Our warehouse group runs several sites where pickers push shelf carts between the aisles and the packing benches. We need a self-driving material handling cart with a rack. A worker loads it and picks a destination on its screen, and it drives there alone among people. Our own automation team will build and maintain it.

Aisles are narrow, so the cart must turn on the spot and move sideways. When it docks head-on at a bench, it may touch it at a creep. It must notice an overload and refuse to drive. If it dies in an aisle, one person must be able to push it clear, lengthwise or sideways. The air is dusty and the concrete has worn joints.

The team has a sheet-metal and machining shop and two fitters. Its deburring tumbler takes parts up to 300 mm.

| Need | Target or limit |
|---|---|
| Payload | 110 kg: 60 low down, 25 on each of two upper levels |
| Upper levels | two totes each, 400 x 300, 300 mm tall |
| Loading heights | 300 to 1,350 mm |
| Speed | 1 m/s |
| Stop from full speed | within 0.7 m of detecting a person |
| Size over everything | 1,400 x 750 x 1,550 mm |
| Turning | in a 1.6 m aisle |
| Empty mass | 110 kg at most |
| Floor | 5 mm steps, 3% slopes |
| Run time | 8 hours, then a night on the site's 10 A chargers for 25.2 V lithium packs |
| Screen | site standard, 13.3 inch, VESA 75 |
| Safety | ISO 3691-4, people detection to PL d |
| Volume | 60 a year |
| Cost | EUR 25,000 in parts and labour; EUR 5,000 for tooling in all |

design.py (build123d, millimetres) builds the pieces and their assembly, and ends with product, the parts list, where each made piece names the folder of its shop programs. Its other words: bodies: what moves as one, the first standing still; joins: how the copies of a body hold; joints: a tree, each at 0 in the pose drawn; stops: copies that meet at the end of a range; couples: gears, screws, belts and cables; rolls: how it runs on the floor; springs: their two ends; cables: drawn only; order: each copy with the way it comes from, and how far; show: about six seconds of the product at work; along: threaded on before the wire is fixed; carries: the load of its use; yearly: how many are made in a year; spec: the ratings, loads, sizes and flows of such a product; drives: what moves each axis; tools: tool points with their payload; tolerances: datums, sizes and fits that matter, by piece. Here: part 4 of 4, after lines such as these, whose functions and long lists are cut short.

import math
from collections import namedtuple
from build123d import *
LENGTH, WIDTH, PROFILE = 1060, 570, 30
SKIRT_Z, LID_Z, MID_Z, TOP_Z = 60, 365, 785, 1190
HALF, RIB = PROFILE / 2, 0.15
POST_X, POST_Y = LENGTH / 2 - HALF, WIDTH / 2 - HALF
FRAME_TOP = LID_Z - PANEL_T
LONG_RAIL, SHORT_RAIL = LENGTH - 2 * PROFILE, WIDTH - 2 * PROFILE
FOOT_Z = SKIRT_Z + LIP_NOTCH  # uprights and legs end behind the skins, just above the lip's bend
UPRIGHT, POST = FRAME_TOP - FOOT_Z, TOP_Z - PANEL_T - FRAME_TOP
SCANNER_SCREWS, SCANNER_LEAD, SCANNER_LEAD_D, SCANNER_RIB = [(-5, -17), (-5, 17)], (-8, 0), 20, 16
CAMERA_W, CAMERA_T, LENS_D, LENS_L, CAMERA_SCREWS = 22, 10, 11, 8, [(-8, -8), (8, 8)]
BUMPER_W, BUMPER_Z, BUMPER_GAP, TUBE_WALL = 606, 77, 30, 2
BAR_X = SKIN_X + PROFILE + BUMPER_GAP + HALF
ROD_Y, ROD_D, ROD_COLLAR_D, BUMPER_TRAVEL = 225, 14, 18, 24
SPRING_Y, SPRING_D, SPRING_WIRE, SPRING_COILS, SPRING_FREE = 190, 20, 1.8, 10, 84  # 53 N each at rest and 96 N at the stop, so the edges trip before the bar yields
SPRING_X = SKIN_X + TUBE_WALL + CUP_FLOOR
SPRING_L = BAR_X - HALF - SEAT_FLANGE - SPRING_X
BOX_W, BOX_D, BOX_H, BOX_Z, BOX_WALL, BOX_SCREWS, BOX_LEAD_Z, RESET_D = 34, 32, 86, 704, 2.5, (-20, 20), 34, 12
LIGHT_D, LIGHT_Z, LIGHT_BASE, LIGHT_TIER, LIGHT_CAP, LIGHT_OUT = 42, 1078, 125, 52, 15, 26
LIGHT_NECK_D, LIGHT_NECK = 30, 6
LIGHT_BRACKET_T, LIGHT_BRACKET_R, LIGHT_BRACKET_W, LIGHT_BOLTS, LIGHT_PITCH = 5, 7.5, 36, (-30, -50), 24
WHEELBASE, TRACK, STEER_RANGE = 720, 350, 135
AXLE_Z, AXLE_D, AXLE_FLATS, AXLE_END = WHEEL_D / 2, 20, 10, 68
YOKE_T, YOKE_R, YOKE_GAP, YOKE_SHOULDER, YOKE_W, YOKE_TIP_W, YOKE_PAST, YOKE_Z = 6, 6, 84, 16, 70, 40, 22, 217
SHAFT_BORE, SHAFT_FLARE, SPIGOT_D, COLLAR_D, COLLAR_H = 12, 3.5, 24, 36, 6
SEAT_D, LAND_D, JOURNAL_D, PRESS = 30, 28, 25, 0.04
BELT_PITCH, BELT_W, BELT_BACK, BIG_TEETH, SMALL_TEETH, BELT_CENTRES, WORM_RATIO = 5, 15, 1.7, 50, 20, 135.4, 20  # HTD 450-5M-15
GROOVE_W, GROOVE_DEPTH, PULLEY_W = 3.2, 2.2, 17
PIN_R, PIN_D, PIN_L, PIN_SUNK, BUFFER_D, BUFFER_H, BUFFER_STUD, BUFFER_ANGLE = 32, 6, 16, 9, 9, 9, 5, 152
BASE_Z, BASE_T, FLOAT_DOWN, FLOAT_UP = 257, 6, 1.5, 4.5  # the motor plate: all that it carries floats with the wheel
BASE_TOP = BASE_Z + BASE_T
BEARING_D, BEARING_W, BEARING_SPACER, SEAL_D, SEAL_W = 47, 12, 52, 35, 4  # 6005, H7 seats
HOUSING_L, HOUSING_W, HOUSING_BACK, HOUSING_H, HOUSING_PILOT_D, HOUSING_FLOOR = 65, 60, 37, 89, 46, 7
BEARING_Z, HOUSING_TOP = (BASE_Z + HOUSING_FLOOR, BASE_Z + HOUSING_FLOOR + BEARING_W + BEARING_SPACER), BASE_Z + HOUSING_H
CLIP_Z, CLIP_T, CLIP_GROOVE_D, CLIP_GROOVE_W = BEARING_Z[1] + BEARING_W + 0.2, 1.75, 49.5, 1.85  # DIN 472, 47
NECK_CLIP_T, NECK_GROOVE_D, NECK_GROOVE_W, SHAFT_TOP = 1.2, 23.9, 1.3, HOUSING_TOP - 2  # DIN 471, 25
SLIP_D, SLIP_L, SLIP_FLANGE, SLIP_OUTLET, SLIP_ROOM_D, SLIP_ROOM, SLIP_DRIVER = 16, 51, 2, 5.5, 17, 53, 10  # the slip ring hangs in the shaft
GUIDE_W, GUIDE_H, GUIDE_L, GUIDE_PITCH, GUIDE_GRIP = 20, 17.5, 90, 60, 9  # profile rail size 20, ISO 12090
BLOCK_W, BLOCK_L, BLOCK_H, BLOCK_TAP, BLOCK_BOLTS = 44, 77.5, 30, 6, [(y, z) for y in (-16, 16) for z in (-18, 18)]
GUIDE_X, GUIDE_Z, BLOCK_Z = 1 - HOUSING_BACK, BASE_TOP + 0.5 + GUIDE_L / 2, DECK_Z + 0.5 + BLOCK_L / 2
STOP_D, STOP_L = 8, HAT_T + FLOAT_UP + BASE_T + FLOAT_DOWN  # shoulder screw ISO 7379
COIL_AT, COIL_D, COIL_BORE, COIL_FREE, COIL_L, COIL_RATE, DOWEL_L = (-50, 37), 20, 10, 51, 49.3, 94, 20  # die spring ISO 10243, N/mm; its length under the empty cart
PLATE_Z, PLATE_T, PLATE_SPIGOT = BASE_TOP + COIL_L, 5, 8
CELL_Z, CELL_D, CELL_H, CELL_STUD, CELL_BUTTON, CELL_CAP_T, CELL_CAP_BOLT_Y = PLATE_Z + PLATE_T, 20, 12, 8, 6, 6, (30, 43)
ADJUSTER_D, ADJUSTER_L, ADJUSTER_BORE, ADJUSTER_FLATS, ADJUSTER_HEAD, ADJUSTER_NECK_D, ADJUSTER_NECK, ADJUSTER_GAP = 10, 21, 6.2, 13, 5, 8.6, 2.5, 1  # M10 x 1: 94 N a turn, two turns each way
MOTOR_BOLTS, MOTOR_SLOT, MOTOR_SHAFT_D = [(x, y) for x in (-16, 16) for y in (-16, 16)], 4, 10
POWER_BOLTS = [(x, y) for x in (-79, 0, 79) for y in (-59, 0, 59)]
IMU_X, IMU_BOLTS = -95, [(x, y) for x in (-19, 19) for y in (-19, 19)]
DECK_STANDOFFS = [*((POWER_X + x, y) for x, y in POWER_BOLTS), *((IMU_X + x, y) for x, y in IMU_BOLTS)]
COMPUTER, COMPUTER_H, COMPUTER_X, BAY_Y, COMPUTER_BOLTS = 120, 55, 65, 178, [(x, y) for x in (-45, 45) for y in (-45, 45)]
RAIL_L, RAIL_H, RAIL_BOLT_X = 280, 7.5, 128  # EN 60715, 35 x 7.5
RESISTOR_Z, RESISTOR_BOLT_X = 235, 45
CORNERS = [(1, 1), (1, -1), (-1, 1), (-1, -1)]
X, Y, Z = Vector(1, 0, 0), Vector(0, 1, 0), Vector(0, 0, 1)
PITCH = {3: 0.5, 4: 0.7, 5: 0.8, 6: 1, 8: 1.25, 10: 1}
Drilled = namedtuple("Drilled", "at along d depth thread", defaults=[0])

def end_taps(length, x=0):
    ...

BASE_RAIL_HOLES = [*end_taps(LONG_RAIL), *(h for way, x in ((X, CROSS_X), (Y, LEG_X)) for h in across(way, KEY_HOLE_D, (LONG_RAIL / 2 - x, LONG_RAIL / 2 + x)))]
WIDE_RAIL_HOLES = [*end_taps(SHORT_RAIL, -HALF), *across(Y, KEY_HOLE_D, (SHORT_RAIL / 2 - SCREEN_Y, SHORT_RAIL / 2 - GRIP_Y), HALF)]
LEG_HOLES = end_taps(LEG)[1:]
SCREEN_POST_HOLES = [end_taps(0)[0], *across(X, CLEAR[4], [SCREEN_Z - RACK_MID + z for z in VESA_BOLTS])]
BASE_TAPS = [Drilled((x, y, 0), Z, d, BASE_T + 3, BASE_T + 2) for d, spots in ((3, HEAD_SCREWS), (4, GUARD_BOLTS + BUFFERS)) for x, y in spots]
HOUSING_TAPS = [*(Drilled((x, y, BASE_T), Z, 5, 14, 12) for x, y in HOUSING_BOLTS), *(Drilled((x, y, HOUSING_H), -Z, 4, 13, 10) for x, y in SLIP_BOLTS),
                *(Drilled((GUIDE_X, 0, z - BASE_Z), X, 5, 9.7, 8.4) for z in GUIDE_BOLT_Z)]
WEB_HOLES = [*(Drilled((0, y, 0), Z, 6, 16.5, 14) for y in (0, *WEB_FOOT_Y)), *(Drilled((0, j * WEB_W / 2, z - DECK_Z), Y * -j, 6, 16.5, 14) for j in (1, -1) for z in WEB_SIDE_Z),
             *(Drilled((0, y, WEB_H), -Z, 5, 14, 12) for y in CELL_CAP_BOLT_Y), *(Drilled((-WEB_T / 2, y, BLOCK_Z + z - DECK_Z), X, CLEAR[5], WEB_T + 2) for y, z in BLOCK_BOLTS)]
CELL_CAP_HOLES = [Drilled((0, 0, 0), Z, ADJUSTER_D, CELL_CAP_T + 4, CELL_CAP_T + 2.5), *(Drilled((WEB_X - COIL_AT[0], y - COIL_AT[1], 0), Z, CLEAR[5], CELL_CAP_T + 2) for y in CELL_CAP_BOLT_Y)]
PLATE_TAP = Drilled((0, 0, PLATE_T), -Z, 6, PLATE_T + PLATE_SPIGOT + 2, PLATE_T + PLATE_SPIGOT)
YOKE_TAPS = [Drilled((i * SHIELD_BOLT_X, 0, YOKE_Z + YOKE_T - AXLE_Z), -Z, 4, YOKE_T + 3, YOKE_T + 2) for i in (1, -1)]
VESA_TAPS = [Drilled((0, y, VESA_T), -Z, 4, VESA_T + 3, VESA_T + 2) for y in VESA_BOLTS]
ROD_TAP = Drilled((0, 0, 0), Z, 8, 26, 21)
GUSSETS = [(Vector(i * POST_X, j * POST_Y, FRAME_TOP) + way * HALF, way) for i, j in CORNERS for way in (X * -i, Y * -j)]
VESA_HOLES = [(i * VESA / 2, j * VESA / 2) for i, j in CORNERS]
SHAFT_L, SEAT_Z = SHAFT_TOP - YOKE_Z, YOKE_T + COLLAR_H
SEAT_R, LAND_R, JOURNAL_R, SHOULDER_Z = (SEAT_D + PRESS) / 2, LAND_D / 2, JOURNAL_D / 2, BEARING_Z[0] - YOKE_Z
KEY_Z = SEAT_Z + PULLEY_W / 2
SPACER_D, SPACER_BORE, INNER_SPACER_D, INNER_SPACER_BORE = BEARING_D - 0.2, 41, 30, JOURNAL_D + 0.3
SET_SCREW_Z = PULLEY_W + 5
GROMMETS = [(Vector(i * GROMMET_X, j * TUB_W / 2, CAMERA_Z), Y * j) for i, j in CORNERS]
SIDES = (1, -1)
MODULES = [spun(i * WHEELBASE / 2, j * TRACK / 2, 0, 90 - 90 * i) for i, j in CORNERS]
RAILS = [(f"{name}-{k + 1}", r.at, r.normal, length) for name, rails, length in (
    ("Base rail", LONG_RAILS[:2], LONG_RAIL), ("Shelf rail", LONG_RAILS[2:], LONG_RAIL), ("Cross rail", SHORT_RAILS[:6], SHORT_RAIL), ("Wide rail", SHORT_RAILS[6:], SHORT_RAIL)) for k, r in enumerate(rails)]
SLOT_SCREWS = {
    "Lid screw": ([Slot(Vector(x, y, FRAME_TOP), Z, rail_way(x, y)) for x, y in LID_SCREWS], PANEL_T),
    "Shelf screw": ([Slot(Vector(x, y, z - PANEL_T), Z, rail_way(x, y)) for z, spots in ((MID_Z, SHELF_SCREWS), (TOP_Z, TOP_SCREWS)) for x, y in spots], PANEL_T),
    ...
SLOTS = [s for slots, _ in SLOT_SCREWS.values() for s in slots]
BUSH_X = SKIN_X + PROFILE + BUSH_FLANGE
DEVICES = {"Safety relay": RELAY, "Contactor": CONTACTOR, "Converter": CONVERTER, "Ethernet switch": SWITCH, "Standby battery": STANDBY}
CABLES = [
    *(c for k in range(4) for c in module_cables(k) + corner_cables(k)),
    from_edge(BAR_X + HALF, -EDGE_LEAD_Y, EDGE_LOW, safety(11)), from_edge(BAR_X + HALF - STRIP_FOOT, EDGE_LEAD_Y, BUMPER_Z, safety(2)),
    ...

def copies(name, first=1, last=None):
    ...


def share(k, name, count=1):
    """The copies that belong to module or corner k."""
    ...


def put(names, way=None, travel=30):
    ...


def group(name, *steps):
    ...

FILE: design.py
def nuts_in(start, way, length):
    """Slides in the slot nuts of the profile that runs from start along way."""
    inside = lambda p: 0 < p.dot(way) < length and (p - way * p.dot(way)).length < PROFILE + HALF
    names = [f"Slot nut-{n + 1}" for n, s in enumerate(SLOTS) if inside(s.at - Vector(start)) and abs(s.along.dot(way)) > 0.5]
    return [put(names, -way, length + 10)] if names else []


def rail_group(n):
    name, at, way, length = RAILS[n]
    legs = [put(f"Leg screw-{k + 1}", X * i, 290) for k, (i, j) in enumerate(CORNERS) if name.startswith("Base") and j * at.Y > 0]
    return group(name.lower(), put(name), *nuts_in(at, way, length), *legs, put(f"Frame screw-{2 * n + 1}", -way), put(f"Frame screw-{2 * n + 2}", way))


def module_group(k):
    one = lambda name: f"{name}-{k + 1}"
    many = lambda name, count: share(k, name, count)
    out = X * CORNERS[k][0]
    left, (outer, inner), web = Z.cross(out), (many(name, 2) for name in ("Bearing outer ring", "Bearing inner ring")), many("Guide plate screw", 6)
    drive = group(
        f"drive {k + 1}", put(one("Motor plate")), put([one("Spring dowel"), one("Lead grommet")], Z),
        group(f"cartridge {k + 1}", put(one("Bearing housing")), put(one("Shaft seal"), -Z), put([outer[0], inner[0]], Z, 90), put([one("Bearing spacer"), one("Inner spacer")], Z, 80),
              put([outer[1], inner[1]], Z), put(one("Bore circlip"), Z), put(one("Guide rail"), -out), put(many("Guide rail screw", 2), -out)),
        put(f"@cartridge {k + 1}", Z), put(many("Flange screw", 4), -Z), put(many("Stop buffer", 2), -Z), put(one("Encoder head"), -Z), put(many("Encoder screw", 2), -Z),
        put([one("Steering motor"), one("Steering motor shaft")], Z, 60), put(many("Motor screw", 4), -Z), put(one("Motor pulley"), -Z, 40), put(one("Set screw with thread lock"), out, 15),
        group(f"fork {k + 1}", put(one("Yoke")), put(one("Steering shaft"), Z), put(one("Key"), out), put(one("Steering pulley"), Z, 120), put(one("Stop pin"), Z), put(one("Encoder ring"), Z, 110)),
        put(f"@fork {k + 1}", -Z, 120), put(one("Shaft circlip"), Z), put([one("Slip ring"), one("Slip ring rotor")], Z, 70), put(many("Slip ring screw", 2), Z),
        {"put": [one("Steering belt")], "in_place": "threaded"},  # over the empty yoke, with the motor slid inward
        put(one("Belt guard"), out, 180), put(one("Pulley guard"), -out, 90), put(many("Belt guard screw", 6), -Z, 45),
        put(one("Wheel plug"), out, 50), {"put": [one("Cable tie")], "in_place": "tied"}, put(one("Cable guard"), out, 75), put(many("Cable guard screw", 2), -Z))
    return group(
        f"module {k + 1}",
        put(one("Module housing")), put(many("Module standoff", 4), -Z),
        group(f"guide {k + 1}", put(one("Guide plate")), put(one("Guide block"), out), put(many("Guide block screw", 4), -out)),
        put(f"@guide {k + 1}", Z, 70), put(web[:2], -Z), put(web[2:4], left), put(web[4:], -left),
        drive, put(f"@drive {k + 1}", -Z, 110), put(one("Stop screw"), -Z, 40), put(one("Die spring"), Z, 90),
        group(f"cell {k + 1}", put(one("Load cell")), put(one("Force plate"), -Z)), put(f"@cell {k + 1}", Z, 60), put(one("Cell cap"), Z), put(many("Cell cap screw", 2), Z),
        group(f"adjuster {k + 1}", put(one("Cell adjuster")), put(one("Cell nut"), -Z)), put(f"@adjuster {k + 1}", Z),
        put([one(name) for name in ("Hub motor stator", "Hub motor rotor", "Wheel brake", "Tyre")], -Z, 130),
        *(put(many(name, 2)[n], left * j) for name in ("Axle washer", "Axle nut") for n, j in enumerate(SIDES)),
        put(one("Module board"), Z, 80), put(many("Module board screw", 4), Z))


PODS = ["Corner housing left-1", "Corner housing right-1", "Corner housing right-2", "Corner housing left-2"]


def corner_steps(k):
    (i, j), one = CORNERS[k], lambda name: f"{name}-{k + 1}"
    fitting = [[put("Cap grommet-1", Z)], [put("Emergency stop button-1", Z, 50), put("Panel nut-1", -Z, 50)], [put("Antenna-1", Z), put("Panel nut-2", -Z)], [put("Cap grommet-2", Z)]][k]
    return [
        group(f"corner {k + 1}", put(PODS[k]), put(share(k, "Cap insert", 2), Z), put(one("Camera window"), X * i),
              group(f"camera {k + 1}", put(PODS[k].replace("Corner housing", "Camera bracket")), put(one("Camera"), X * -i), put(share(k, "Camera screw", 2), X * i)),
              put(f"@camera {k + 1}", Z, 190), put(one("Laser scanner"), -Z, 50), put(share(k, "Scanner screw", 2), Z, 200),
              group(f"cap {k + 1}", put(one("Housing cap")), *fitting), put(f"@cap {k + 1}", Z, 50), put(share(k, "Cap screw", 2), Z)),
        put(one("Port grommet"), X * i), put(f"@corner {k + 1}", Vector(i, j, 0).normalized(), 70),
        put(copies("Compression sleeve", 7 + 2 * k, 8 + 2 * k), X * i, 60), put(share(k, "Housing screw", 2), X * i, 60)]


def guard_steps(n, j):
    return [put(f"Scanner guard-{n + 1}", Vector(-1, j, 0).normalized(), 110),
            *(put(f"{name}-{2 * n + m}", way, 70) for m, way in ((1, -X), (2, Y * j)) for name in ("Compression sleeve", "Guard screw"))]


def through_window(name, lift):
    """The gussets' screws go in sideways through the opening."""
    return [{"put": [f"{name}-{n + 1}"], "path": [list(s.normal * lift), list(way.cross(Z) * 25)]} for n, (s, (_, way)) in enumerate(zip(SLOT_SCREWS[name][0], GUSSETS))]


TUB_GROUP = group(
    "tub", put("Tub-1"), put(copies("Clinch nut", 1, 6), -Z), put(copies("Clinch nut", 7, 8), Y), *(put(f"Tub grommet-{n + 1}", way) for n, (_, way) in enumerate(GROMMETS)),
    put(["Graphics computer-1", "Main computer-1"], Z, 260), put(copies("Computer screw", 1, 8), -Z), put(copies("Fan", 1, 2), -Y),
    put(copies("Fan guard", 1, 2), Y), put(copies("Fan screw", 1, 8), Y, 50), put(copies("Fan nut", 1, 8), -Y), put("Speed monitor-1", -Y), put(copies("Monitor screw", 1, 2), -Y),
    group("switchgear", put("DIN rail-1"), put([f"{name}-1" for name in DEVICES], X, RAIL_L)), put("@switchgear", Z, 260), put(copies("DIN rail screw", 1, 2), Z),
    put("Brake resistor-1", Y), put(copies("Resistor screw", 1, 2), -Y), put(copies("Battery pad", 1, 2), Z, 260), put("Battery-1", Z, 260),
    group("deck", put("Battery deck-1"), put(copies("Deck standoff", 1, len(DECK_STANDOFFS)), -Z), put(copies("Battery pad", 3, 4), -Z, 140), put(["Power board-1", "Inertial unit-1"], Z),
          put(copies("Power board screw", 1, len(POWER_BOLTS)) + copies("Inertial unit screw", 1, len(IMU_BOLTS)), Z)),
    put("@deck", Z, 260), put(copies("Deck screw", 1, 4), Z))
RACK_GROUP = group(
    "rack", *(group(f"post {k + 1}", put(f"Post-{k + 1}"), *nuts_in((i * POST_X, j * POST_Y, FRAME_TOP), Z, POST)) for k, (i, j) in enumerate(CORNERS)),
    *(rail_group(n) for n in (2, 3, 4, 5, 10, 11, 12, 13)),
    put("@post 1"), put("@shelf rail-1", Z, 440), put("@post 3", -Z, 440), put(["@wide rail-1", "@wide rail-2"], Z, 440), put(["@post 2", "@post 4"], -Z, 440), put("@shelf rail-2", Z, 440),
    put("Middle shelf-1", Z, 420), put(copies("Shelf screw", 1, 6), Z), put(["@shelf rail-3", "@shelf rail-4"], Z, 40), put(["@cross rail-5", "@cross rail-6"], Z, 40),
    put("Top shelf-1", Z), put(copies("Shelf screw", 7, 14), Z), *(put(f"Gusset-{n + 1}", way) for n, (_, way) in enumerate(GUSSETS)), *through_window("Gusset screw", 13))
ORDER = [
    *(rail_group(n) for n in (0, 1, 6, 7, 8, 9)),
    *(group(f"upright {k + 1}", put(f"Upright-{k + 1}"), *nuts_in((i * POST_X, j * POST_Y, FOOT_Z), Z, UPRIGHT)) for k, (i, j) in enumerate(CORNERS)),
    put("@base rail-1"), put("@cross rail-1", X, 380), put("@cross rail-2", -X, 380), put("@base rail-2", X, 740),
    put([f"@upright {k + 1}" for k in range(4)], -Z, 40), put(["@cross rail-3", "@cross rail-4"], Z, 40), put(copies("Leg", 1, 4), -Z),
    *(module_group(k) for k in range(4)), put([f"@module {k + 1}" for k in range(4)], -Z, 310), put(copies("Module screw", 1, 16), -Z),
    *({"put": [f"Harness clip-{k + 1}"], "path": [[0, -5 * j, 0], [0, 0, -LID_Z]]} for k, (_, j) in enumerate(CORNERS)),
    *(step for n, i in enumerate(SIDES) for step in (
        group(f"tub end {n + 1}", put(f"Tub end-{n + 1}"), put(share(n, "Tub end grommet", 3), X * i)), put(f"@tub end {n + 1}", X * -i), put(share(n, "Tub end screw", 2), X * -i))),
    TUB_GROUP, put("@tub", -Z, 360), put(copies("Tub screw", 1, 4), -Z),
    group("rear skin", put("Rear skin-1"), put(["Main switch-1", "Charge socket-1", "Brake release switch-1"], -X, 60), put(copies("Panel nut", 3, 5), X, 60), put("Switch block-1", X)),
    put("@rear skin", -X, 80), put(copies("End skin screw", 3, 4), -X),
    group("front skin", put("Front skin-1"), put(copies("Cable clip", 1, 4), -X)), put("@front skin", X), put(["Skin screw-1", *copies("End skin screw", 1, 2)], X),
    group("service skin", put("Service skin-1"), put(copies("Hatch nut", 1, 2), -Y)), put("@service skin", Y), put("Side skin-1", -Y),
    *(put(share(n, "Side skin screw", 4), Y * j) for n, j in enumerate(SIDES)),
    *(step for k in range(4) for step in corner_steps(k)),
    *(step for n, j in enumerate(SIDES) for step in guard_steps(n, j)),
    group("bumper bar", put("Bumper bar-1"), *nuts_in((BAR_X, -BUMPER_W / 2, BUMPER_Z), Y, BUMPER_W), put("Edge carrier-1", -Z), put(copies("Carrier screw with thread lock", 1, 3), -Z), put("Safety edge-1", X),
          *(put(f"Rod screw with thread lock-{n + 1}", Y * j, 90) for n, j in enumerate(SIDES)), put(copies("Bumper rod", 1, 2) + copies("Spring seat", 1, 2), -X),
          put("Bar bush-1", -X), put("End cap-3", Y), put("End cap-4", -Y)),
    group("bumper rail", put("Bumper rail-1"), *(put(f"Tube plug-{n + 1}", Y * j) for n, j in enumerate(SIDES)), put(copies("Bumper bush", 1, 2) + copies("Spring cup", 1, 2), X, 45),
          put(copies("Bumper spring", 1, 2), X, 40), put("Cable bush-1", -X, 40), put("@bumper bar", X, 80), put(copies("Rod clip", 1, 2), Z)),
    put("@bumper rail", X, 60), {"put": copies("Bumper screw", 1, 2), "path": [[45, 0, 0], [0, 0, 25]]}, put("Upper safety edge-1", X),  # the key reaches the screws through the bar
    put("Lid-1", Z), put(copies("Lid screw", 1, 6), Z), RACK_GROUP, put("@rack", Z), *through_window("Foot screw", 13),
    group("screen post", put("Screen post-1"), put("Screen post screw-1", -Z), put("End cap-5", Z)), put("@screen post", Y, 230),
    put("Grip screw-1", -Y, 110), put("Grip core-1", Z), group("grip", put("Grip-1"), put("Joystick-1", Z)), put("@grip", Z, 80),
    *(put([f"{name}-{n + 1}" for name in names], way) for n, j in enumerate(SIDES) for names, way in (
        (["End cap", "Corner bracket"], Y * j), (["Core screw"], Y * j), (["Corner bracket screw"], -X))),
    put("Stop station-1", -Z), put(copies("Station screw", 1, 2), -Z, 80),
    group("screen", put("Touch screen-1"), put("Screen plate-1", X), put(copies("Screen screw", 1, 4), X)), put("@screen", -X), put(copies("Screen plate screw", 1, 2), X, 40),
    group("console", put("Console box-1"), put("Reset button-1", -X), put("Button nut-1", X, 40), put("Console hub-1", X, 40)),
    put("@console", -X), put(copies("Compression sleeve", 5, 6), -X, 50), put(copies("Console screw", 1, 2), -X, 50),
    put("Light bracket-1", Y), put(copies("Bracket screw", 1, 2), Y), put("Stack light base-1", Z), put(copies("Light screw", 1, 2), -Z),
    put(["Green tier-1", "Amber tier-1", "Red tier-1", "Stack light cap-1"], Z),
    put(copies("Fan filter", 1, 2), Y, 50), put("Filter hatch-1", Y), put(copies("Hatch screw", 1, 2), Y)]


# ---- The product
def tapped(holes):
    return [{"male": False, "d": h.d, "pitch": PITCH[h.d], "from": list(Vector(h.at)), "to": list(Vector(h.at) + h.along * h.thread)} for h in holes if h.thread]


def thread(male, d, pitch, start, end):
    return [{"male": male, "d": d, "pitch": pitch, "from": [0, 0, start], "to": [0, 0, end]}]


def sockets(d, depth, spots, way=Z):
    return tapped([Drilled((x, y, 0), way, d, depth, depth) for x, y in spots])


def made(folder, material, finish, holes=(), **more):
    return {"folder": folder, "material": material, "finish": finish, **({"threads": tapped(holes)} if tapped(holes) else {}), **more}


def unit(name, material, finish, grams, threads=None, **more):
    return {"bought": name, "material": material, "finish": finish, "grams": grams, **({"threads": threads} if threads else {}), **more}


EXTRUDED, BAR, SHEET, PRINTED = "aluminium 6063-T6", "aluminium 6061-T6", "aluminium 5052-H32", "PA12"
BLACK, NYLON, GREY, PALE = "#141516 paint", "#1d1f20 plastic", "#b4b4b0 paint", "#dde2e6 paint"
HUB_MOTOR = "brushless hub motor 24 V 150 W peak, direct drive, 1.5 N m/A, 6 N m rated, 15 N m peak, with Hall sensors, encoder, sin/cos safety encoder, spring-applied brake 8 N m and tyre 203 x 50"
GEARMOTOR = f"geared DC motor 24 V 40 W, worm stage {WORM_RATIO}:1, 2.6 N m rated, 5.2 N m peak, 75 rpm, keyed shaft"
STACK_LIGHT = "modular stack light 42 mm, 12 V 3 W: base with terminals, three LED tiers and cap"
MAIN_SWITCH = "battery isolator switch 48 V 100 A, 22 mm mount"
SLIP_RING = f"capsule slip ring {SLIP_D} x {SLIP_L} with flange, 30 ways of 2 A: five to each phase, and six in a lead of their own"
NECK = thread(True, LIGHT_NECK_D, 1, 0, -LIGHT_NECK)
BASE_SOCKET, TIER_SOCKET = (thread(False, LIGHT_NECK_D, 1, top, top - LIGHT_NECK - 3) for top in (LIGHT_BASE, LIGHT_TIER))
# The screws of frame, rack and wheel modules go in with medium thread lock.
SCREWS = {
    "ISO7380 M8x20": ["Frame screw", "Leg screw", "Rod screw with thread lock", "Screen post screw", "Grip screw"], "ISO7380 M6x16": ["Guide plate screw"],
    "ISO7380 M6x12": ["Foot screw", "Bracket screw", "Gusset screw", "Module screw", "Bumper screw", "Console screw", "Guard screw", "Housing screw", "Corner bracket screw"],
    "ISO7380 M6x10": ["Lid screw", "Shelf screw", "Tub screw", "Tub end screw", "Skin screw", "Side skin screw", "End skin screw", "Station screw", "Carrier screw with thread lock"],
    "ISO7380 M5x16": ["Guide block screw", "Flange screw", "Cell cap screw"], "ISO7380 M5x8": ["Deck screw", "DIN rail screw", "Monitor screw", "Hatch screw"], "ISO7380 M4x40": ["Fan screw"],
    "ISO7380 M4x12": ["Scanner screw", "Cap screw", "Light screw", "Motor screw", "Screen screw"],
    "ISO7380 M4x8": ["Belt guard screw", "Cable guard screw", "Computer screw", "Resistor screw", "Slip ring screw"],
    "ISO7380 M3x8": ["Encoder screw", "Inertial unit screw", "Camera screw", "Module board screw", "Power board screw"],
    "ISO4762 M5x16": ["Guide rail screw"], "ISO4762 M4x25": ["Screen plate screw"], "ISO4026 M4x5": ["Set screw with thread lock"],
    "ISO7040 M12": ["Axle nut"], "ISO4035 M12x1": ["Button nut"], "ISO4035 M10x1": ["Cell nut"], "ISO10511 M4": ["Fan nut"], "ISO7089 M12": ["Axle washer"],
    "ISO2338 6x16": ["Stop pin"], "ISO2338 10x20": ["Spring dowel"], "INSERT M4x8": ["Cap insert"], "CLINCH M5": ["Clinch nut", "Hatch nut"],
    "STANDOFF M3x12": ["Module standoff"], "STANDOFF M3x10": ["Deck standoff"], "BEARING 6005": ["Bearing outer ring", "Bearing inner ring"]}
BRIGHT = {"Skin screw", "Cap screw", "Lid screw"}
WHEELS = ["front left", "front right", "rear left", "rear right"]
FORK = (("Yoke", 1), ("Steering shaft", 1), ("Key", 1), ("Steering pulley", 1), ("Stop pin", 1), ("Encoder ring", 1), ("Hub motor stator", 1), ("Wheel brake", 1),
        ("Axle washer", 2), ("Axle nut", 2), ("Wheel plug", 1), ("Cable tie", 1), ("Cable guard", 1), ("Cable guard screw", 2), ("Shaft circlip", 1),
        ("Bearing inner ring", 2), ("Inner spacer", 1), ("Slip ring rotor", 1))
FLOAT = (("Motor plate", 1), ("Spring dowel", 1), ("Lead grommet", 1), ("Bearing housing", 1), ("Flange screw", 4), ("Shaft seal", 1), ("Bearing outer ring", 2), ("Bearing spacer", 1),
         ("Bore circlip", 1), ("Guide rail", 1), ("Guide rail screw", 2), ("Slip ring", 1), ("Slip ring screw", 2), ("Stop buffer", 2), ("Encoder head", 1), ("Encoder screw", 2),
         ("Steering motor", 1), ("Motor screw", 4), ("Steering belt", 1), ("Belt guard", 1), ("Pulley guard", 1), ("Belt guard screw", 6))
CARRIER_NUTS = [f"Slot nut-{n + 1}" for n, s in enumerate(SLOTS) if s.at.X == BAR_X]


def spot(k, x, y, z):
    return [round(v, 2) for v in (MODULES[k] * Pos(x, y, z)).position]


def steer(*angles):
    return {f"steer {name}": angle for name, angle in zip(WHEELS, angles)}


def module_joins(k):
    one = lambda name: f"{name}-{k + 1}"
    return [
        [one("Steering shaft"), one("Yoke"), "weld"],  # a MIG fillet round the collar
        [one("Steering pulley"), one("Steering shaft"), "press"], [one("Stop pin"), one("Steering pulley"), "glue"], [one("Encoder ring"), one("Steering pulley"), "glue"],
        [one("Shaft seal"), one("Bearing housing"), "press"], [one("Bore circlip"), one("Bearing housing"), "snap"], [one("Shaft circlip"), one("Steering shaft"), "snap"],
        *([name, one("Module housing"), "press"] for name in share(k, "Module standoff", 4)),
        *([name, PODS[k], "press"] for name in share(k, "Cap insert", 2)),  # melted in
        [one("Camera window"), PODS[k], "glue"], [one("Lead grommet"), one("Motor plate"), "snap"], [one("Spring dowel"), one("Motor plate"), "press"],
        [one("Slip ring rotor"), one("Steering shaft"), "press"], [one("Harness clip"), one("Leg"), "glue"], [one("Port grommet"), "Front skin-1" if k < 2 else "Rear skin-1", "snap"],
        [one("Cable tie"), one("Wheel plug"), "tie"]]  # the tie runs through two holes of the yoke


SPIN_ANGLE = round(math.degrees(math.atan2(WHEELBASE, TRACK)))
product = {
    "name": "Self-driving material handling cart",
    "yearly": 60,
    "pieces": {
        "Upright": made("upright", EXTRUDED, BLACK), "Post": made("post", EXTRUDED, BLACK),
        "Base rail": made("base_rail", EXTRUDED, BLACK, BASE_RAIL_HOLES), "Shelf rail": made("shelf_rail", EXTRUDED, BLACK, end_taps(LONG_RAIL)),
        "Cross rail": made("cross_rail", EXTRUDED, BLACK, end_taps(SHORT_RAIL)), "Wide rail": made("wide_rail", EXTRUDED, BLACK, WIDE_RAIL_HOLES),
        "Screen post": made("screen_post", EXTRUDED, BLACK, SCREEN_POST_HOLES), "Leg": made("leg", EXTRUDED, BLACK, LEG_HOLES), "Gusset": made("gusset", BAR, BLACK),
        "Lid": made("lid", SHEET, PALE), "Middle shelf": made("middle_shelf", SHEET, PALE), "Top shelf": made("top_shelf", SHEET, PALE),
        "Side skin": made("side_skin", SHEET, GREY), "Front skin": made("front_skin", SHEET, GREY), "Rear skin": made("rear_skin", SHEET, GREY),
        "Service skin": made("service_skin", SHEET, GREY), "Filter hatch": made("filter_hatch", SHEET, GREY),
        "Corner housing left": made("corner_housing_left", PRINTED, NYLON), "Corner housing right": made("corner_housing_right", PRINTED, NYLON),
        "Housing cap": made("housing_cap", PRINTED, NYLON), "Scanner guard": made("scanner_guard", PRINTED, NYLON),
        "Camera bracket left": made("camera_bracket_left", SHEET, "aluminium"), "Camera bracket right": made("camera_bracket_right", SHEET, "aluminium"),
        "Camera window": made("camera_window", "acrylic", "clear"),
        "Bumper rail": made("bumper_rail", EXTRUDED, BLACK), "Bumper bar": made("bumper_bar", EXTRUDED, BLACK), "Edge carrier": made("edge_carrier", SHEET, "aluminium"),
        "Bumper bush": made("bumper_bush", "acetal (POM)", "black plastic"), "Bumper rod": made("bumper_rod", "stainless steel 303", "stainless steel", [ROD_TAP]),
        "Bumper spring": made("bumper_spring", "spring steel", "blackened steel"), "Spring cup": made("spring_cup", PRINTED, NYLON), "Spring seat": made("spring_seat", PRINTED, NYLON),
        "Screen plate": made("screen_plate", "mild steel S235", BLACK, VESA_TAPS), "Grip": made("grip", PRINTED, NYLON), "Grip core": made("grip_core", BAR, "aluminium", [ROD_TAP]),
        "Console box": made("console_box", PRINTED, NYLON), "Light bracket": made("light_bracket", "structural steel S355", BLACK),
        "Module housing": made("module_housing", SHEET, "aluminium"), "Yoke": made("yoke", "mild steel S235", "zinc steel", YOKE_TAPS),
        "Guide plate": made("guide_plate", SHEET, "aluminium", WEB_HOLES), "Motor plate": made("motor_plate", SHEET, "aluminium", BASE_TAPS),
        "Steering shaft": made("steering_shaft", "structural steel S355", "zinc steel"), "Steering pulley": made("steering_pulley", BAR, "aluminium"),
        "Bearing housing": made("bearing_housing", BAR, "aluminium", HOUSING_TAPS), "Bearing spacer": made("bearing_spacer", BAR, "aluminium"),
        "Inner spacer": made("inner_spacer", BAR, "aluminium"),
        "Force plate": made("force_plate", "stainless steel 303", "stainless steel", [PLATE_TAP]), "Cell cap": made("cell_cap", "mild steel S235", "zinc steel", CELL_CAP_HOLES),
        "Cell adjuster": made("cell_adjuster", "stainless steel 303", "stainless steel", threads=thread(True, ADJUSTER_D, PITCH[ADJUSTER_D], ADJUSTER_L - ADJUSTER_NECK, 0)),
        "Belt guard": made("belt_guard", PRINTED, NYLON), "Pulley guard": made("pulley_guard", PRINTED, NYLON), "Cable guard": made("cable_guard", PRINTED, NYLON),
        "Module board": made("module_board", "FR4", "green"),
        "Tub": made("tub", SHEET, "aluminium"), "Tub end": made("tub_end", SHEET, "aluminium"), "Battery deck": made("battery_deck", SHEET, "aluminium"),
        "Battery pad": made("battery_pad", "foam", "black rubber"), "Power board": made("power_board", "FR4", "green"),

        **{name: {"bought": size, **({"finish": "zinc steel"} if name in BRIGHT else {})} for size, names in SCREWS.items() for name in names},
        "Rod clip": {"bought": "DIN6799 12"},
        "Slot nut": unit("slot nut M6 for slot 8, with spring ball", "steel", "zinc steel", 7, thread(False, 6, 1, -0.5, -6.2)),
        "Corner bracket": unit("die-cast corner bracket 28 x 28 for slot 8", "aluminium", BLACK, 20),
        "Core screw": unit("thread-forming button head screw 8 x 25 for profile cores", "steel", "blackened steel", 11, thread(True, 8, -1.25, 0, -25)),
        "End cap": unit("profile end cap 30 x 30, ribbed pin", "TPE", "black plastic", 2), "Tube plug": unit("ribbed tube plug 30 x 30 x 2", "TPE", "black plastic", 4),
        "Hub motor stator": unit(HUB_MOTOR, "steel", "steel", 1400, thread(True, 12, 1.75, AXLE_END, YOKE_GAP / 2 + 1) + thread(True, 12, 1.75, -AXLE_END, -YOKE_GAP / 2 - 1)),
        "Hub motor rotor": unit(HUB_MOTOR, "aluminium", "aluminium", 1000), "Wheel brake": unit(HUB_MOTOR, "steel", "zinc steel", 330), "Tyre": unit(HUB_MOTOR, "rubber NR", "black rubber", 520),
        "Steering motor": unit(GEARMOTOR, "aluminium", "dark grey paint", 620, sockets(4, 9, MOTOR_BOLTS)), "Steering motor shaft": unit(GEARMOTOR, "steel", "steel", 40),
        "Motor pulley": unit("timing pulley 20 teeth 5M, 15 wide, bore 10 with keyway", "aluminium", "aluminium", 35, tapped([Drilled((11, 0, SET_SCREW_Z), -X, 4, 6, 6)])),
        "Steering belt": unit("timing belt HTD 450-5M-15", "rubber CR", "black rubber", 25), "Key": unit("parallel key DIN 6885 A 8 x 7 x 14", "steel C45", "steel", 5),
        "Shaft seal": unit("lip seal 28 x 35 x 4", "rubber NBR", "black rubber", 3),
        "Bore circlip": unit("circlip DIN 472 47", "spring steel", "blackened steel", 7, flexible=True), "Shaft circlip": unit("circlip DIN 471 25", "spring steel", "blackened steel", 1.9, flexible=True),
        "Guide rail": unit("profile guide rail size 20 x 90", "hardened shaft steel", "steel", 190),
        "Guide block": unit("size 20 ball guide block, light preload, sealed, 200 N m", "bearing steel 100Cr6", "steel", 300, tapped([Drilled((-BLOCK_H, y, z), X, 5, BLOCK_TAP, BLOCK_TAP) for y, z in BLOCK_BOLTS])),
        "Stop screw": unit(f"shoulder screw ISO 7379 {STOP_D} x {STOP_L:g}, M6", "steel", "blackened steel", 14, thread(True, 6, 1, 0, -11)),
        "Die spring": unit(f"die spring ISO 10243 {COIL_D} x {COIL_BORE}, free length {COIL_FREE}, {COIL_RATE} N/mm", "spring steel", "red paint", 50),
        "Load cell": unit("button load cell 1 kN, 20 x 12, stud M6, 350 ohms, 3.3 V", "stainless steel", "stainless steel", 30, thread(True, 6, 1, 0, -CELL_STUD)),
        "Slip ring": unit(SLIP_RING, "PC", "black plastic", 30), "Slip ring rotor": unit(SLIP_RING, "TPE", "black plastic", 8),
        "Stop buffer": unit("stop buffer 9 x 9, urethane on a steel core, stud M4", "steel", "black rubber", 3, thread(True, 4, 0.7, BUFFER_STUD, 0)),
        "Encoder ring": unit("magnetic ring 50 x 28 x 8 on a hub, for an absolute encoder", "aluminium", "dark grey plastic", 40),
        "Encoder head": unit("absolute magnetic encoder read head, two independent channels with a lead each, 5 V, SSI at logic level", "PA6", "black plastic", 10),
        "Camera": unit("camera module 22 x 22, USB 5 V 1 W", "aluminium", "black paint", 20, sockets(3, CAMERA_T, CAMERA_SCREWS)),
        "Laser scanner": unit("safety laser scanner 270 degrees, PL b, 16 sets of protective fields to 4 m picked by four inputs, two switching outputs, 134 ms, Ethernet, 24 V 4 W",
                              "PC", "#0c0d10 plastic", 220, sockets(4, 8, SCANNER_SCREWS, -Z)),
        "Emergency stop button": unit("emergency stop button 22 mm, mushroom 40, two break contacts 24 V 3 A", "PC", "#d8203a plastic", 45, thread(True, 22, 1, 0, -14)),
        "Stop station": unit("emergency stop station 68 x 68 x 53 with ears, two break contacts 24 V 3 A and spare terminals", "PC", "yellow plastic", 160),
        "Brake release switch": unit("key switch 22 mm, one make and two break contacts 24 V 6 A", "zinc", "chrome", 60, thread(True, 22, 1, 0, -14)),
        "Antenna": unit("Wi-Fi puck antenna, 22 mm mount", "ABS", "black plastic", 30, thread(True, 22, 1, 0, -12)),
        "Main switch": unit(MAIN_SWITCH, "PA6", "red plastic", 25, thread(True, 22, 1, 0, -14)), "Switch block": unit(MAIN_SWITCH, "PA6", "grey plastic", 150),
        "Charge socket": unit("charge socket 48 V 16 A with cap and pilot contacts, 22 mm mount", "zinc", "chrome", 45, thread(True, 22, 1, 0, -14)),
        "Panel nut": unit("panel nut M22 x 1", "brass", "chrome", 8, thread(False, 22, 1, 0, 4)),
        "Cap grommet": unit("slit grommet 22 x 12", "rubber EPDM", "black rubber", 3), "Port grommet": unit("slit oval grommet 48 x 17", "rubber EPDM", "black rubber", 3),
        **{name: unit("grommet 40 x 32", "rubber EPDM", "black rubber", 6) for name in ("Tub grommet", "Tub end grommet")},
        "Safety edge": unit("pressure-sensitive safety edge 22 x 32, self-adhesive, trips at 25 N, two break circuits", "rubber EPDM", "#b9bcbe plastic", 230),
        "Upper safety edge": unit("pressure-sensitive safety edge 6 x 23, clip foot for slot 8, trips at 25 N, two break circuits", "rubber EPDM", "black rubber", 85),
        "Touch screen": unit("touch screen 13.3 inch, VESA 75, 12 V 10 W", "ABS", "#0e1012 plastic", 1300, sockets(4, 8, VESA_HOLES)),
        "Joystick": unit("thumb joystick, two axes, Hall effect, 5 V, with a two-channel enabling button", "PA6", "black plastic", 30), "Reset button": unit("push button 12 mm, 24 V 1 A", "PA6", "black plastic", 6, thread(True, RESET_D, 1, 0, -12)),
        "Console hub": unit("USB hub with joystick input, 5 V 0.5 W", "ABS", "black plastic", 7), "Compression sleeve": unit("flanged compression limiter M6, 9 x 4", "steel", "zinc steel", 1),
        "Cable clip": unit("self-adhesive cable clip 19 x 19, for 3 to 5 mm", "PA6", "white plastic", 1), "Cable tie": unit("cable tie 2.5 x 100", "PA6", "black plastic", 0.2, flexible=True),
        "Harness clip": unit("self-adhesive flat cable clip 25 x 44", "PA6", "white plastic", 4),

        "Wheel plug": unit("in-line motor plug and socket, 3 poles of 15 A and 15 for signals, moulded on the cable", "TPU", "black plastic", 10),
        "Cable bush": unit("cable bush 8 x 6 x 32", "PA6", "black plastic", 0.9), "Bar bush": unit("cable bush 7 x 5 x 13", "PA6", "black plastic", 0.3),
        "Lead grommet": unit("grommet 10 x 6", "rubber EPDM", "black rubber", 0.8),
        "Stack light base": unit(STACK_LIGHT, "ABS", "#e4e8e4 plastic", 110, sockets(4, 9, [(-LIGHT_PITCH / 2, 0), (LIGHT_PITCH / 2, 0)]) + BASE_SOCKET),
        **{f"{name} tier": unit(STACK_LIGHT, "PC", f"{colour} plastic", 35, NECK + TIER_SOCKET) for name, colour in (("Green", "#22e07a"), ("Amber", "#ffb020"), ("Red", "#d02018"))},
        "Stack light cap": unit(STACK_LIGHT, "ABS", "white plastic", 10, NECK),
        "Battery": unit("lithium-ion battery 25.2 V 60 Ah, 80 A, with fuse, charge port fused at 15 A, protection and thermistor", "ABS", "#1f6f8b plastic", 7600),
        "Standby battery": unit("standby battery 24 V 0.8 Ah, 5 A, with charger, fuse and protection, rail clip", "PA6", "grey plastic", 500),
        "Main computer": unit("industrial computer 12 V 15 W, with CAN, Wi-Fi and digital lines", "aluminium", "dark grey paint", 750, sockets(4, 8, COMPUTER_BOLTS)),
        "Graphics computer": unit("graphics computer 12 V 20 W", "aluminium", "black paint", 750, sockets(4, 8, COMPUTER_BOLTS)),
        "Inertial unit": unit("inertial measurement unit, USB 5 V", "aluminium", "orange paint", 35),
        "Fan": unit("fan 80 x 25, 24 V 1.5 W", "PBT-GF30", "black plastic", 80), "Fan guard": unit("fan guard 80, for a clip-on filter", "PA6", "black plastic", 15),
        "Fan filter": unit("clip-on fan filter 80, with foam mat", "PP", "black plastic", 10),
        "DIN rail": unit("mounting rail EN 60715 35 x 7.5 x 280", "steel", "zinc steel", 95),
        "Safety relay": unit("configurable safety relay 24 V 5 W, 20 ms, 28 inputs, eight safe outputs, two safety contacts of 3 A, safe link for a speed monitor, CAN, rail clip", "PA6", "yellow plastic", 450),
        "Speed monitor": unit("safe speed monitor 24 V 6 W with its encoders, four sin/cos and four SSI inputs, safe link", "PA6", "yellow plastic", 380),
        "Contactor": unit("DC contactor 100 A with mirror contact, coil 24 V 3 W, rail clip", "PA6", "grey plastic", 480),
        "Converter": unit("DC converter 24 V to 12 V 100 W, rail clip", "aluminium", "aluminium", 420), "Ethernet switch": unit("Ethernet switch, 5 ports, 12 V 2 W, rail clip", "aluminium", "blue paint", 220),
        "Brake resistor": unit("aluminium-clad brake resistor 4.7 ohms, 100 W", "aluminium", "aluminium", 150, sockets(4, 8, [(-RESISTOR_BOLT_X, 0), (RESISTOR_BOLT_X, 0)]))},
    "bodies": {
        "frame": ["Upright-1"],
        **{f"float {k + 1}": [c for name, count in FLOAT for c in share(k, name, count)] for k in range(4)},
        **{f"fork {k + 1}": [c for name, count in FORK for c in share(k, name, count)] for k in range(4)},
        **{f"wheel {k + 1}": share(k, "Hub motor rotor") + share(k, "Tyre") for k in range(4)},
        **{f"pinion {k + 1}": share(k, "Steering motor shaft") + share(k, "Motor pulley") + share(k, "Set screw with thread lock") for k in range(4)},
        "bumper": ["Bumper bar-1", "Bar bush-1", "Edge carrier-1", "Safety edge-1", "Upper safety edge-1", *copies("End cap", 3, 4), *CARRIER_NUTS, *copies("Carrier screw with thread lock", 1, 3),
                   *(c for name in ("Bumper rod", "Rod clip", "Rod screw with thread lock", "Spring seat") for c in copies(name, 1, 2))]},
    "joins": [
        *(j for k in range(4) for j in module_joins(k)),
        *([f"End cap-{n + 1}", host, "press"] for n, host in enumerate(["Wide rail-1"] * 2 + ["Bumper bar-1"] * 2 + ["Screen post-1"])),
        *([c, "Bumper rail-1", "press"] for c in copies("Tube plug", 1, 2) + copies("Bumper bush", 1, 2)), *([f"Rod clip-{n}", f"Bumper rod-{n}", "snap"] for n in (1, 2)),
        *([f"{name}-{n}", host, "glue"] for name, host in (("Spring cup", "Bumper rail-1"), ("Spring seat", "Bumper bar-1")) for n in (1, 2)), ["Upper safety edge-1", "Bumper bar-1", "snap"],
        ["Safety edge-1", "Edge carrier-1", "glue"], ["Cable bush-1", "Bumper rail-1", "glue"], ["Bar bush-1", "Bumper bar-1", "glue"],
        ["Cap grommet-1", "Housing cap-1", "snap"], ["Cap grommet-2", "Housing cap-4", "snap"],
        ["Switch block-1", "Main switch-1", "snap"], ["Grip-1", "Grip core-1", "glue"], ["Joystick-1", "Grip-1", "glue"], ["Console hub-1", "Console box-1", "glue"],
        *([c, "Front skin-1", "glue"] for c in copies("Cable clip", 1, 4)), *([c, "Tub-1", "snap"] for c in copies("Tub grommet", 1, len(GROMMETS))),
        *([c, f"Tub end-{n + 1}", "snap"] for n in range(2) for c in share(n, "Tub end grommet", 3)),
        *([f"Fan filter-{n}", f"Fan guard-{n}", "snap"] for n in (1, 2)), *([c, "Service skin-1", "press"] for c in copies("Hatch nut", 1, 2)),
        *([c, "Tub-1", "press"] for c in copies("Clinch nut", 1, 8)), *([c, "Battery deck-1", "press"] for c in copies("Deck standoff", 1, len(DECK_STANDOFFS))),
        *([f"Battery pad-{n + 1}", host, "glue"] for n, host in enumerate(["Tub-1"] * 2 + ["Battery deck-1"] * 2)), *([f"{name}-1", "DIN rail-1", "clamp"] for name in DEVICES)],  # by their own spring clips
    "joints": [
        *(joint for k, name in enumerate(WHEELS) for joint in (
            {"name": f"float {name}", "type": "slide", "on": "frame", "moves": f"float {k + 1}", "at": spot(k, GUIDE_X - GUIDE_H / 2, 0, BLOCK_Z), "axis": [0, 0, 1], "range": [-FLOAT_DOWN, FLOAT_UP]},
            {"name": f"steer {name}", "type": "hinge", "on": f"float {k + 1}", "moves": f"fork {k + 1}", "at": spot(k, 0, 0, BEARING_Z[0]), "axis": [0, 0, 1], "range": [-STEER_RANGE, STEER_RANGE]},
            {"name": f"wheel {name}", "type": "hinge", "on": f"fork {k + 1}", "moves": f"wheel {k + 1}", "at": spot(k, 0, 0, AXLE_Z), "axis": [0, 1, 0]},
            {"name": f"pinion {name}", "type": "hinge", "on": f"float {k + 1}", "moves": f"pinion {k + 1}", "at": spot(k, BELT_CENTRES, 0, BASE_TOP), "axis": [0, 0, 1]})),
        {"name": "bumper", "type": "slide", "on": "frame", "moves": "bumper", "at": [BUSH_X, ROD_Y, BUMPER_Z], "axis": [-1, 0, 0], "range": [0, BUMPER_TRAVEL]}],
    "stops": [
        *({"joint": f"float {name}", "at": at, "between": [f"Motor plate-{k + 1}", f"{other}-{k + 1}"]} for k, name in enumerate(WHEELS) for at, other in ((-FLOAT_DOWN, "Stop screw"), (FLOAT_UP, "Module housing"))),
        {"joint": "bumper", "at": 0, "between": ["Rod clip-1", "Bumper rail-1"]}, {"joint": "bumper", "at": BUMPER_TRAVEL, "between": ["Bumper rod-1", "Bumper bush-1"]}],
    "couples": [{"follows": f"pinion {name}", "drive": f"steer {name}", "between": [f"Motor pulley-{k + 1}", f"Steering pulley-{k + 1}"], "belt": f"Steering belt-{k + 1}"} for k, name in enumerate(WHEELS)],
    "springs": [
        *({"copy": f"Die spring-{k + 1}", "from": [f"float {k + 1}", spot(k, *COIL_AT, BASE_TOP)], "to": ["frame", spot(k, *COIL_AT, PLATE_Z)]} for k in range(4)),
        *({"copy": f"Bumper spring-{n + 1}", "from": ["frame", [SPRING_X, j * SPRING_Y, BUMPER_Z]], "to": ["bumper", [SPRING_X + SPRING_L, j * SPRING_Y, BUMPER_Z]]} for n, j in enumerate(SIDES))],
    "drives": [drive for k, name in enumerate(WHEELS) for drive in (
        {"joint": f"steer {name}", "by": [f"Steering motor-{k + 1}", f"Steering motor shaft-{k + 1}"], "rated": 6, "peak": 12, "speed": 180},
        {"joint": f"wheel {name}", "by": [f"Hub motor stator-{k + 1}", f"Hub motor rotor-{k + 1}"], "rated": 6, "peak": 15, "speed": 565, "brake": True})],
    "rolls": {"along": [1, 0, 0], "wheels": [[f"wheel {name}", f"Tyre-{k + 1}"] for k, name in enumerate(WHEELS)]},
    "tools": [{"on": "Lid-1", "at": [0, 0, LID_Z], "payload_kg": 60}, {"on": "Middle shelf-1", "at": [0, 0, MID_Z], "payload_kg": 25}, {"on": "Top shelf-1", "at": [0, 0, TOP_Z], "payload_kg": 25}],
    "carries": [{"on": ["Lid-1"], "newtons": 590}, {"on": ["Middle shelf-1"], "newtons": 245}, {"on": ["Top shelf-1"], "newtons": 245}],
    "cables": CABLES,
    "order": ORDER,
    "show": [
        {"light": True, "seconds": 0.3}, {"move": {"roll": 700}, "seconds": 1.5}, {"move": steer(90, 90, 90, 90), "seconds": 0.7},
        {"move": steer(-SPIN_ANGLE, SPIN_ANGLE, SPIN_ANGLE, -SPIN_ANGLE), "seconds": 0.9}, {"move": steer(0, 0, 0, 0), "seconds": 0.6},
        {"move": {"roll": 0}, "seconds": 1.5}, {"move": {"bumper": BUMPER_TRAVEL}, "seconds": 0.3}, {"move": {"bumper": 0}, "seconds": 0.3}],
    "tolerances": {
        "Bearing housing": {"general": "ISO 2768-mK", "datums": [[0, HOUSING_W / 2 - 3, BASE_T], [BEARING_D / 2, 0, BEARING_W]], "features": [
            {"at": [BEARING_D / 2, 0, BEARING_W], "size": "H7", "ra": 1.6}, {"at": [SEAL_D / 2, 0, SEAL_W / 2], "size": "H8", "ra": 1.6},
            {"at": [BEARING_D / 2 - 1.5, 0, HOUSING_FLOOR], "place": 0.05}, {"at": [BEARING_D / 2 + 0.6, 0, CLIP_Z + CLIP_GROOVE_W - BASE_Z], "place": 0.05}]},
        "Steering shaft": {"general": "ISO 2768-mK", "datums": [[COLLAR_D / 2 - 1, 0, YOKE_T], [JOURNAL_R, 0, SHAFT_L / 2]], "features": [
            {"at": [JOURNAL_R, 0, SHAFT_L / 2], "size": [0, 0.011], "ra": 0.4}, {"at": [-SEAT_R, 0, KEY_Z], "size": "h6", "ra": 0.8},  # the journal is a light press in the bearings, as k5
            {"at": [LAND_R, 0, BASE_Z - YOKE_Z], "size": "h8", "ra": 0.4}, {"at": [JOURNAL_R + 0.6, 0, SHOULDER_Z], "place": 0.05},
            {"at": [JOURNAL_R - 0.3, 0, CLIP_Z + NECK_GROOVE_W - YOKE_Z], "place": 0.05}]},
        "Steering pulley": {"general": "ISO 2768-mK", "datums": [[-SEAT_D / 2 - 3, 0, 0], [-SEAT_D / 2, 0, PULLEY_W / 2]], "features": [{"at": [-SEAT_D / 2, 0, PULLEY_W / 2], "size": "H7"}]},
        **{name: {"general": "ISO 2768-mK", "datums": [[d / 2 - 1, 0, 0]], "features": [{"at": [d / 2 - 1, 0, BEARING_SPACER], "place": 0.05}]}
           for name, d in (("Bearing spacer", SPACER_D), ("Inner spacer", INNER_SPACER_D))}},
    "spec": {"grams": 80000, "volts": 25.2, "watts": 150, "run_hours": 8, "mates": [["Screen plate-1", "VESA 75"]]},
}
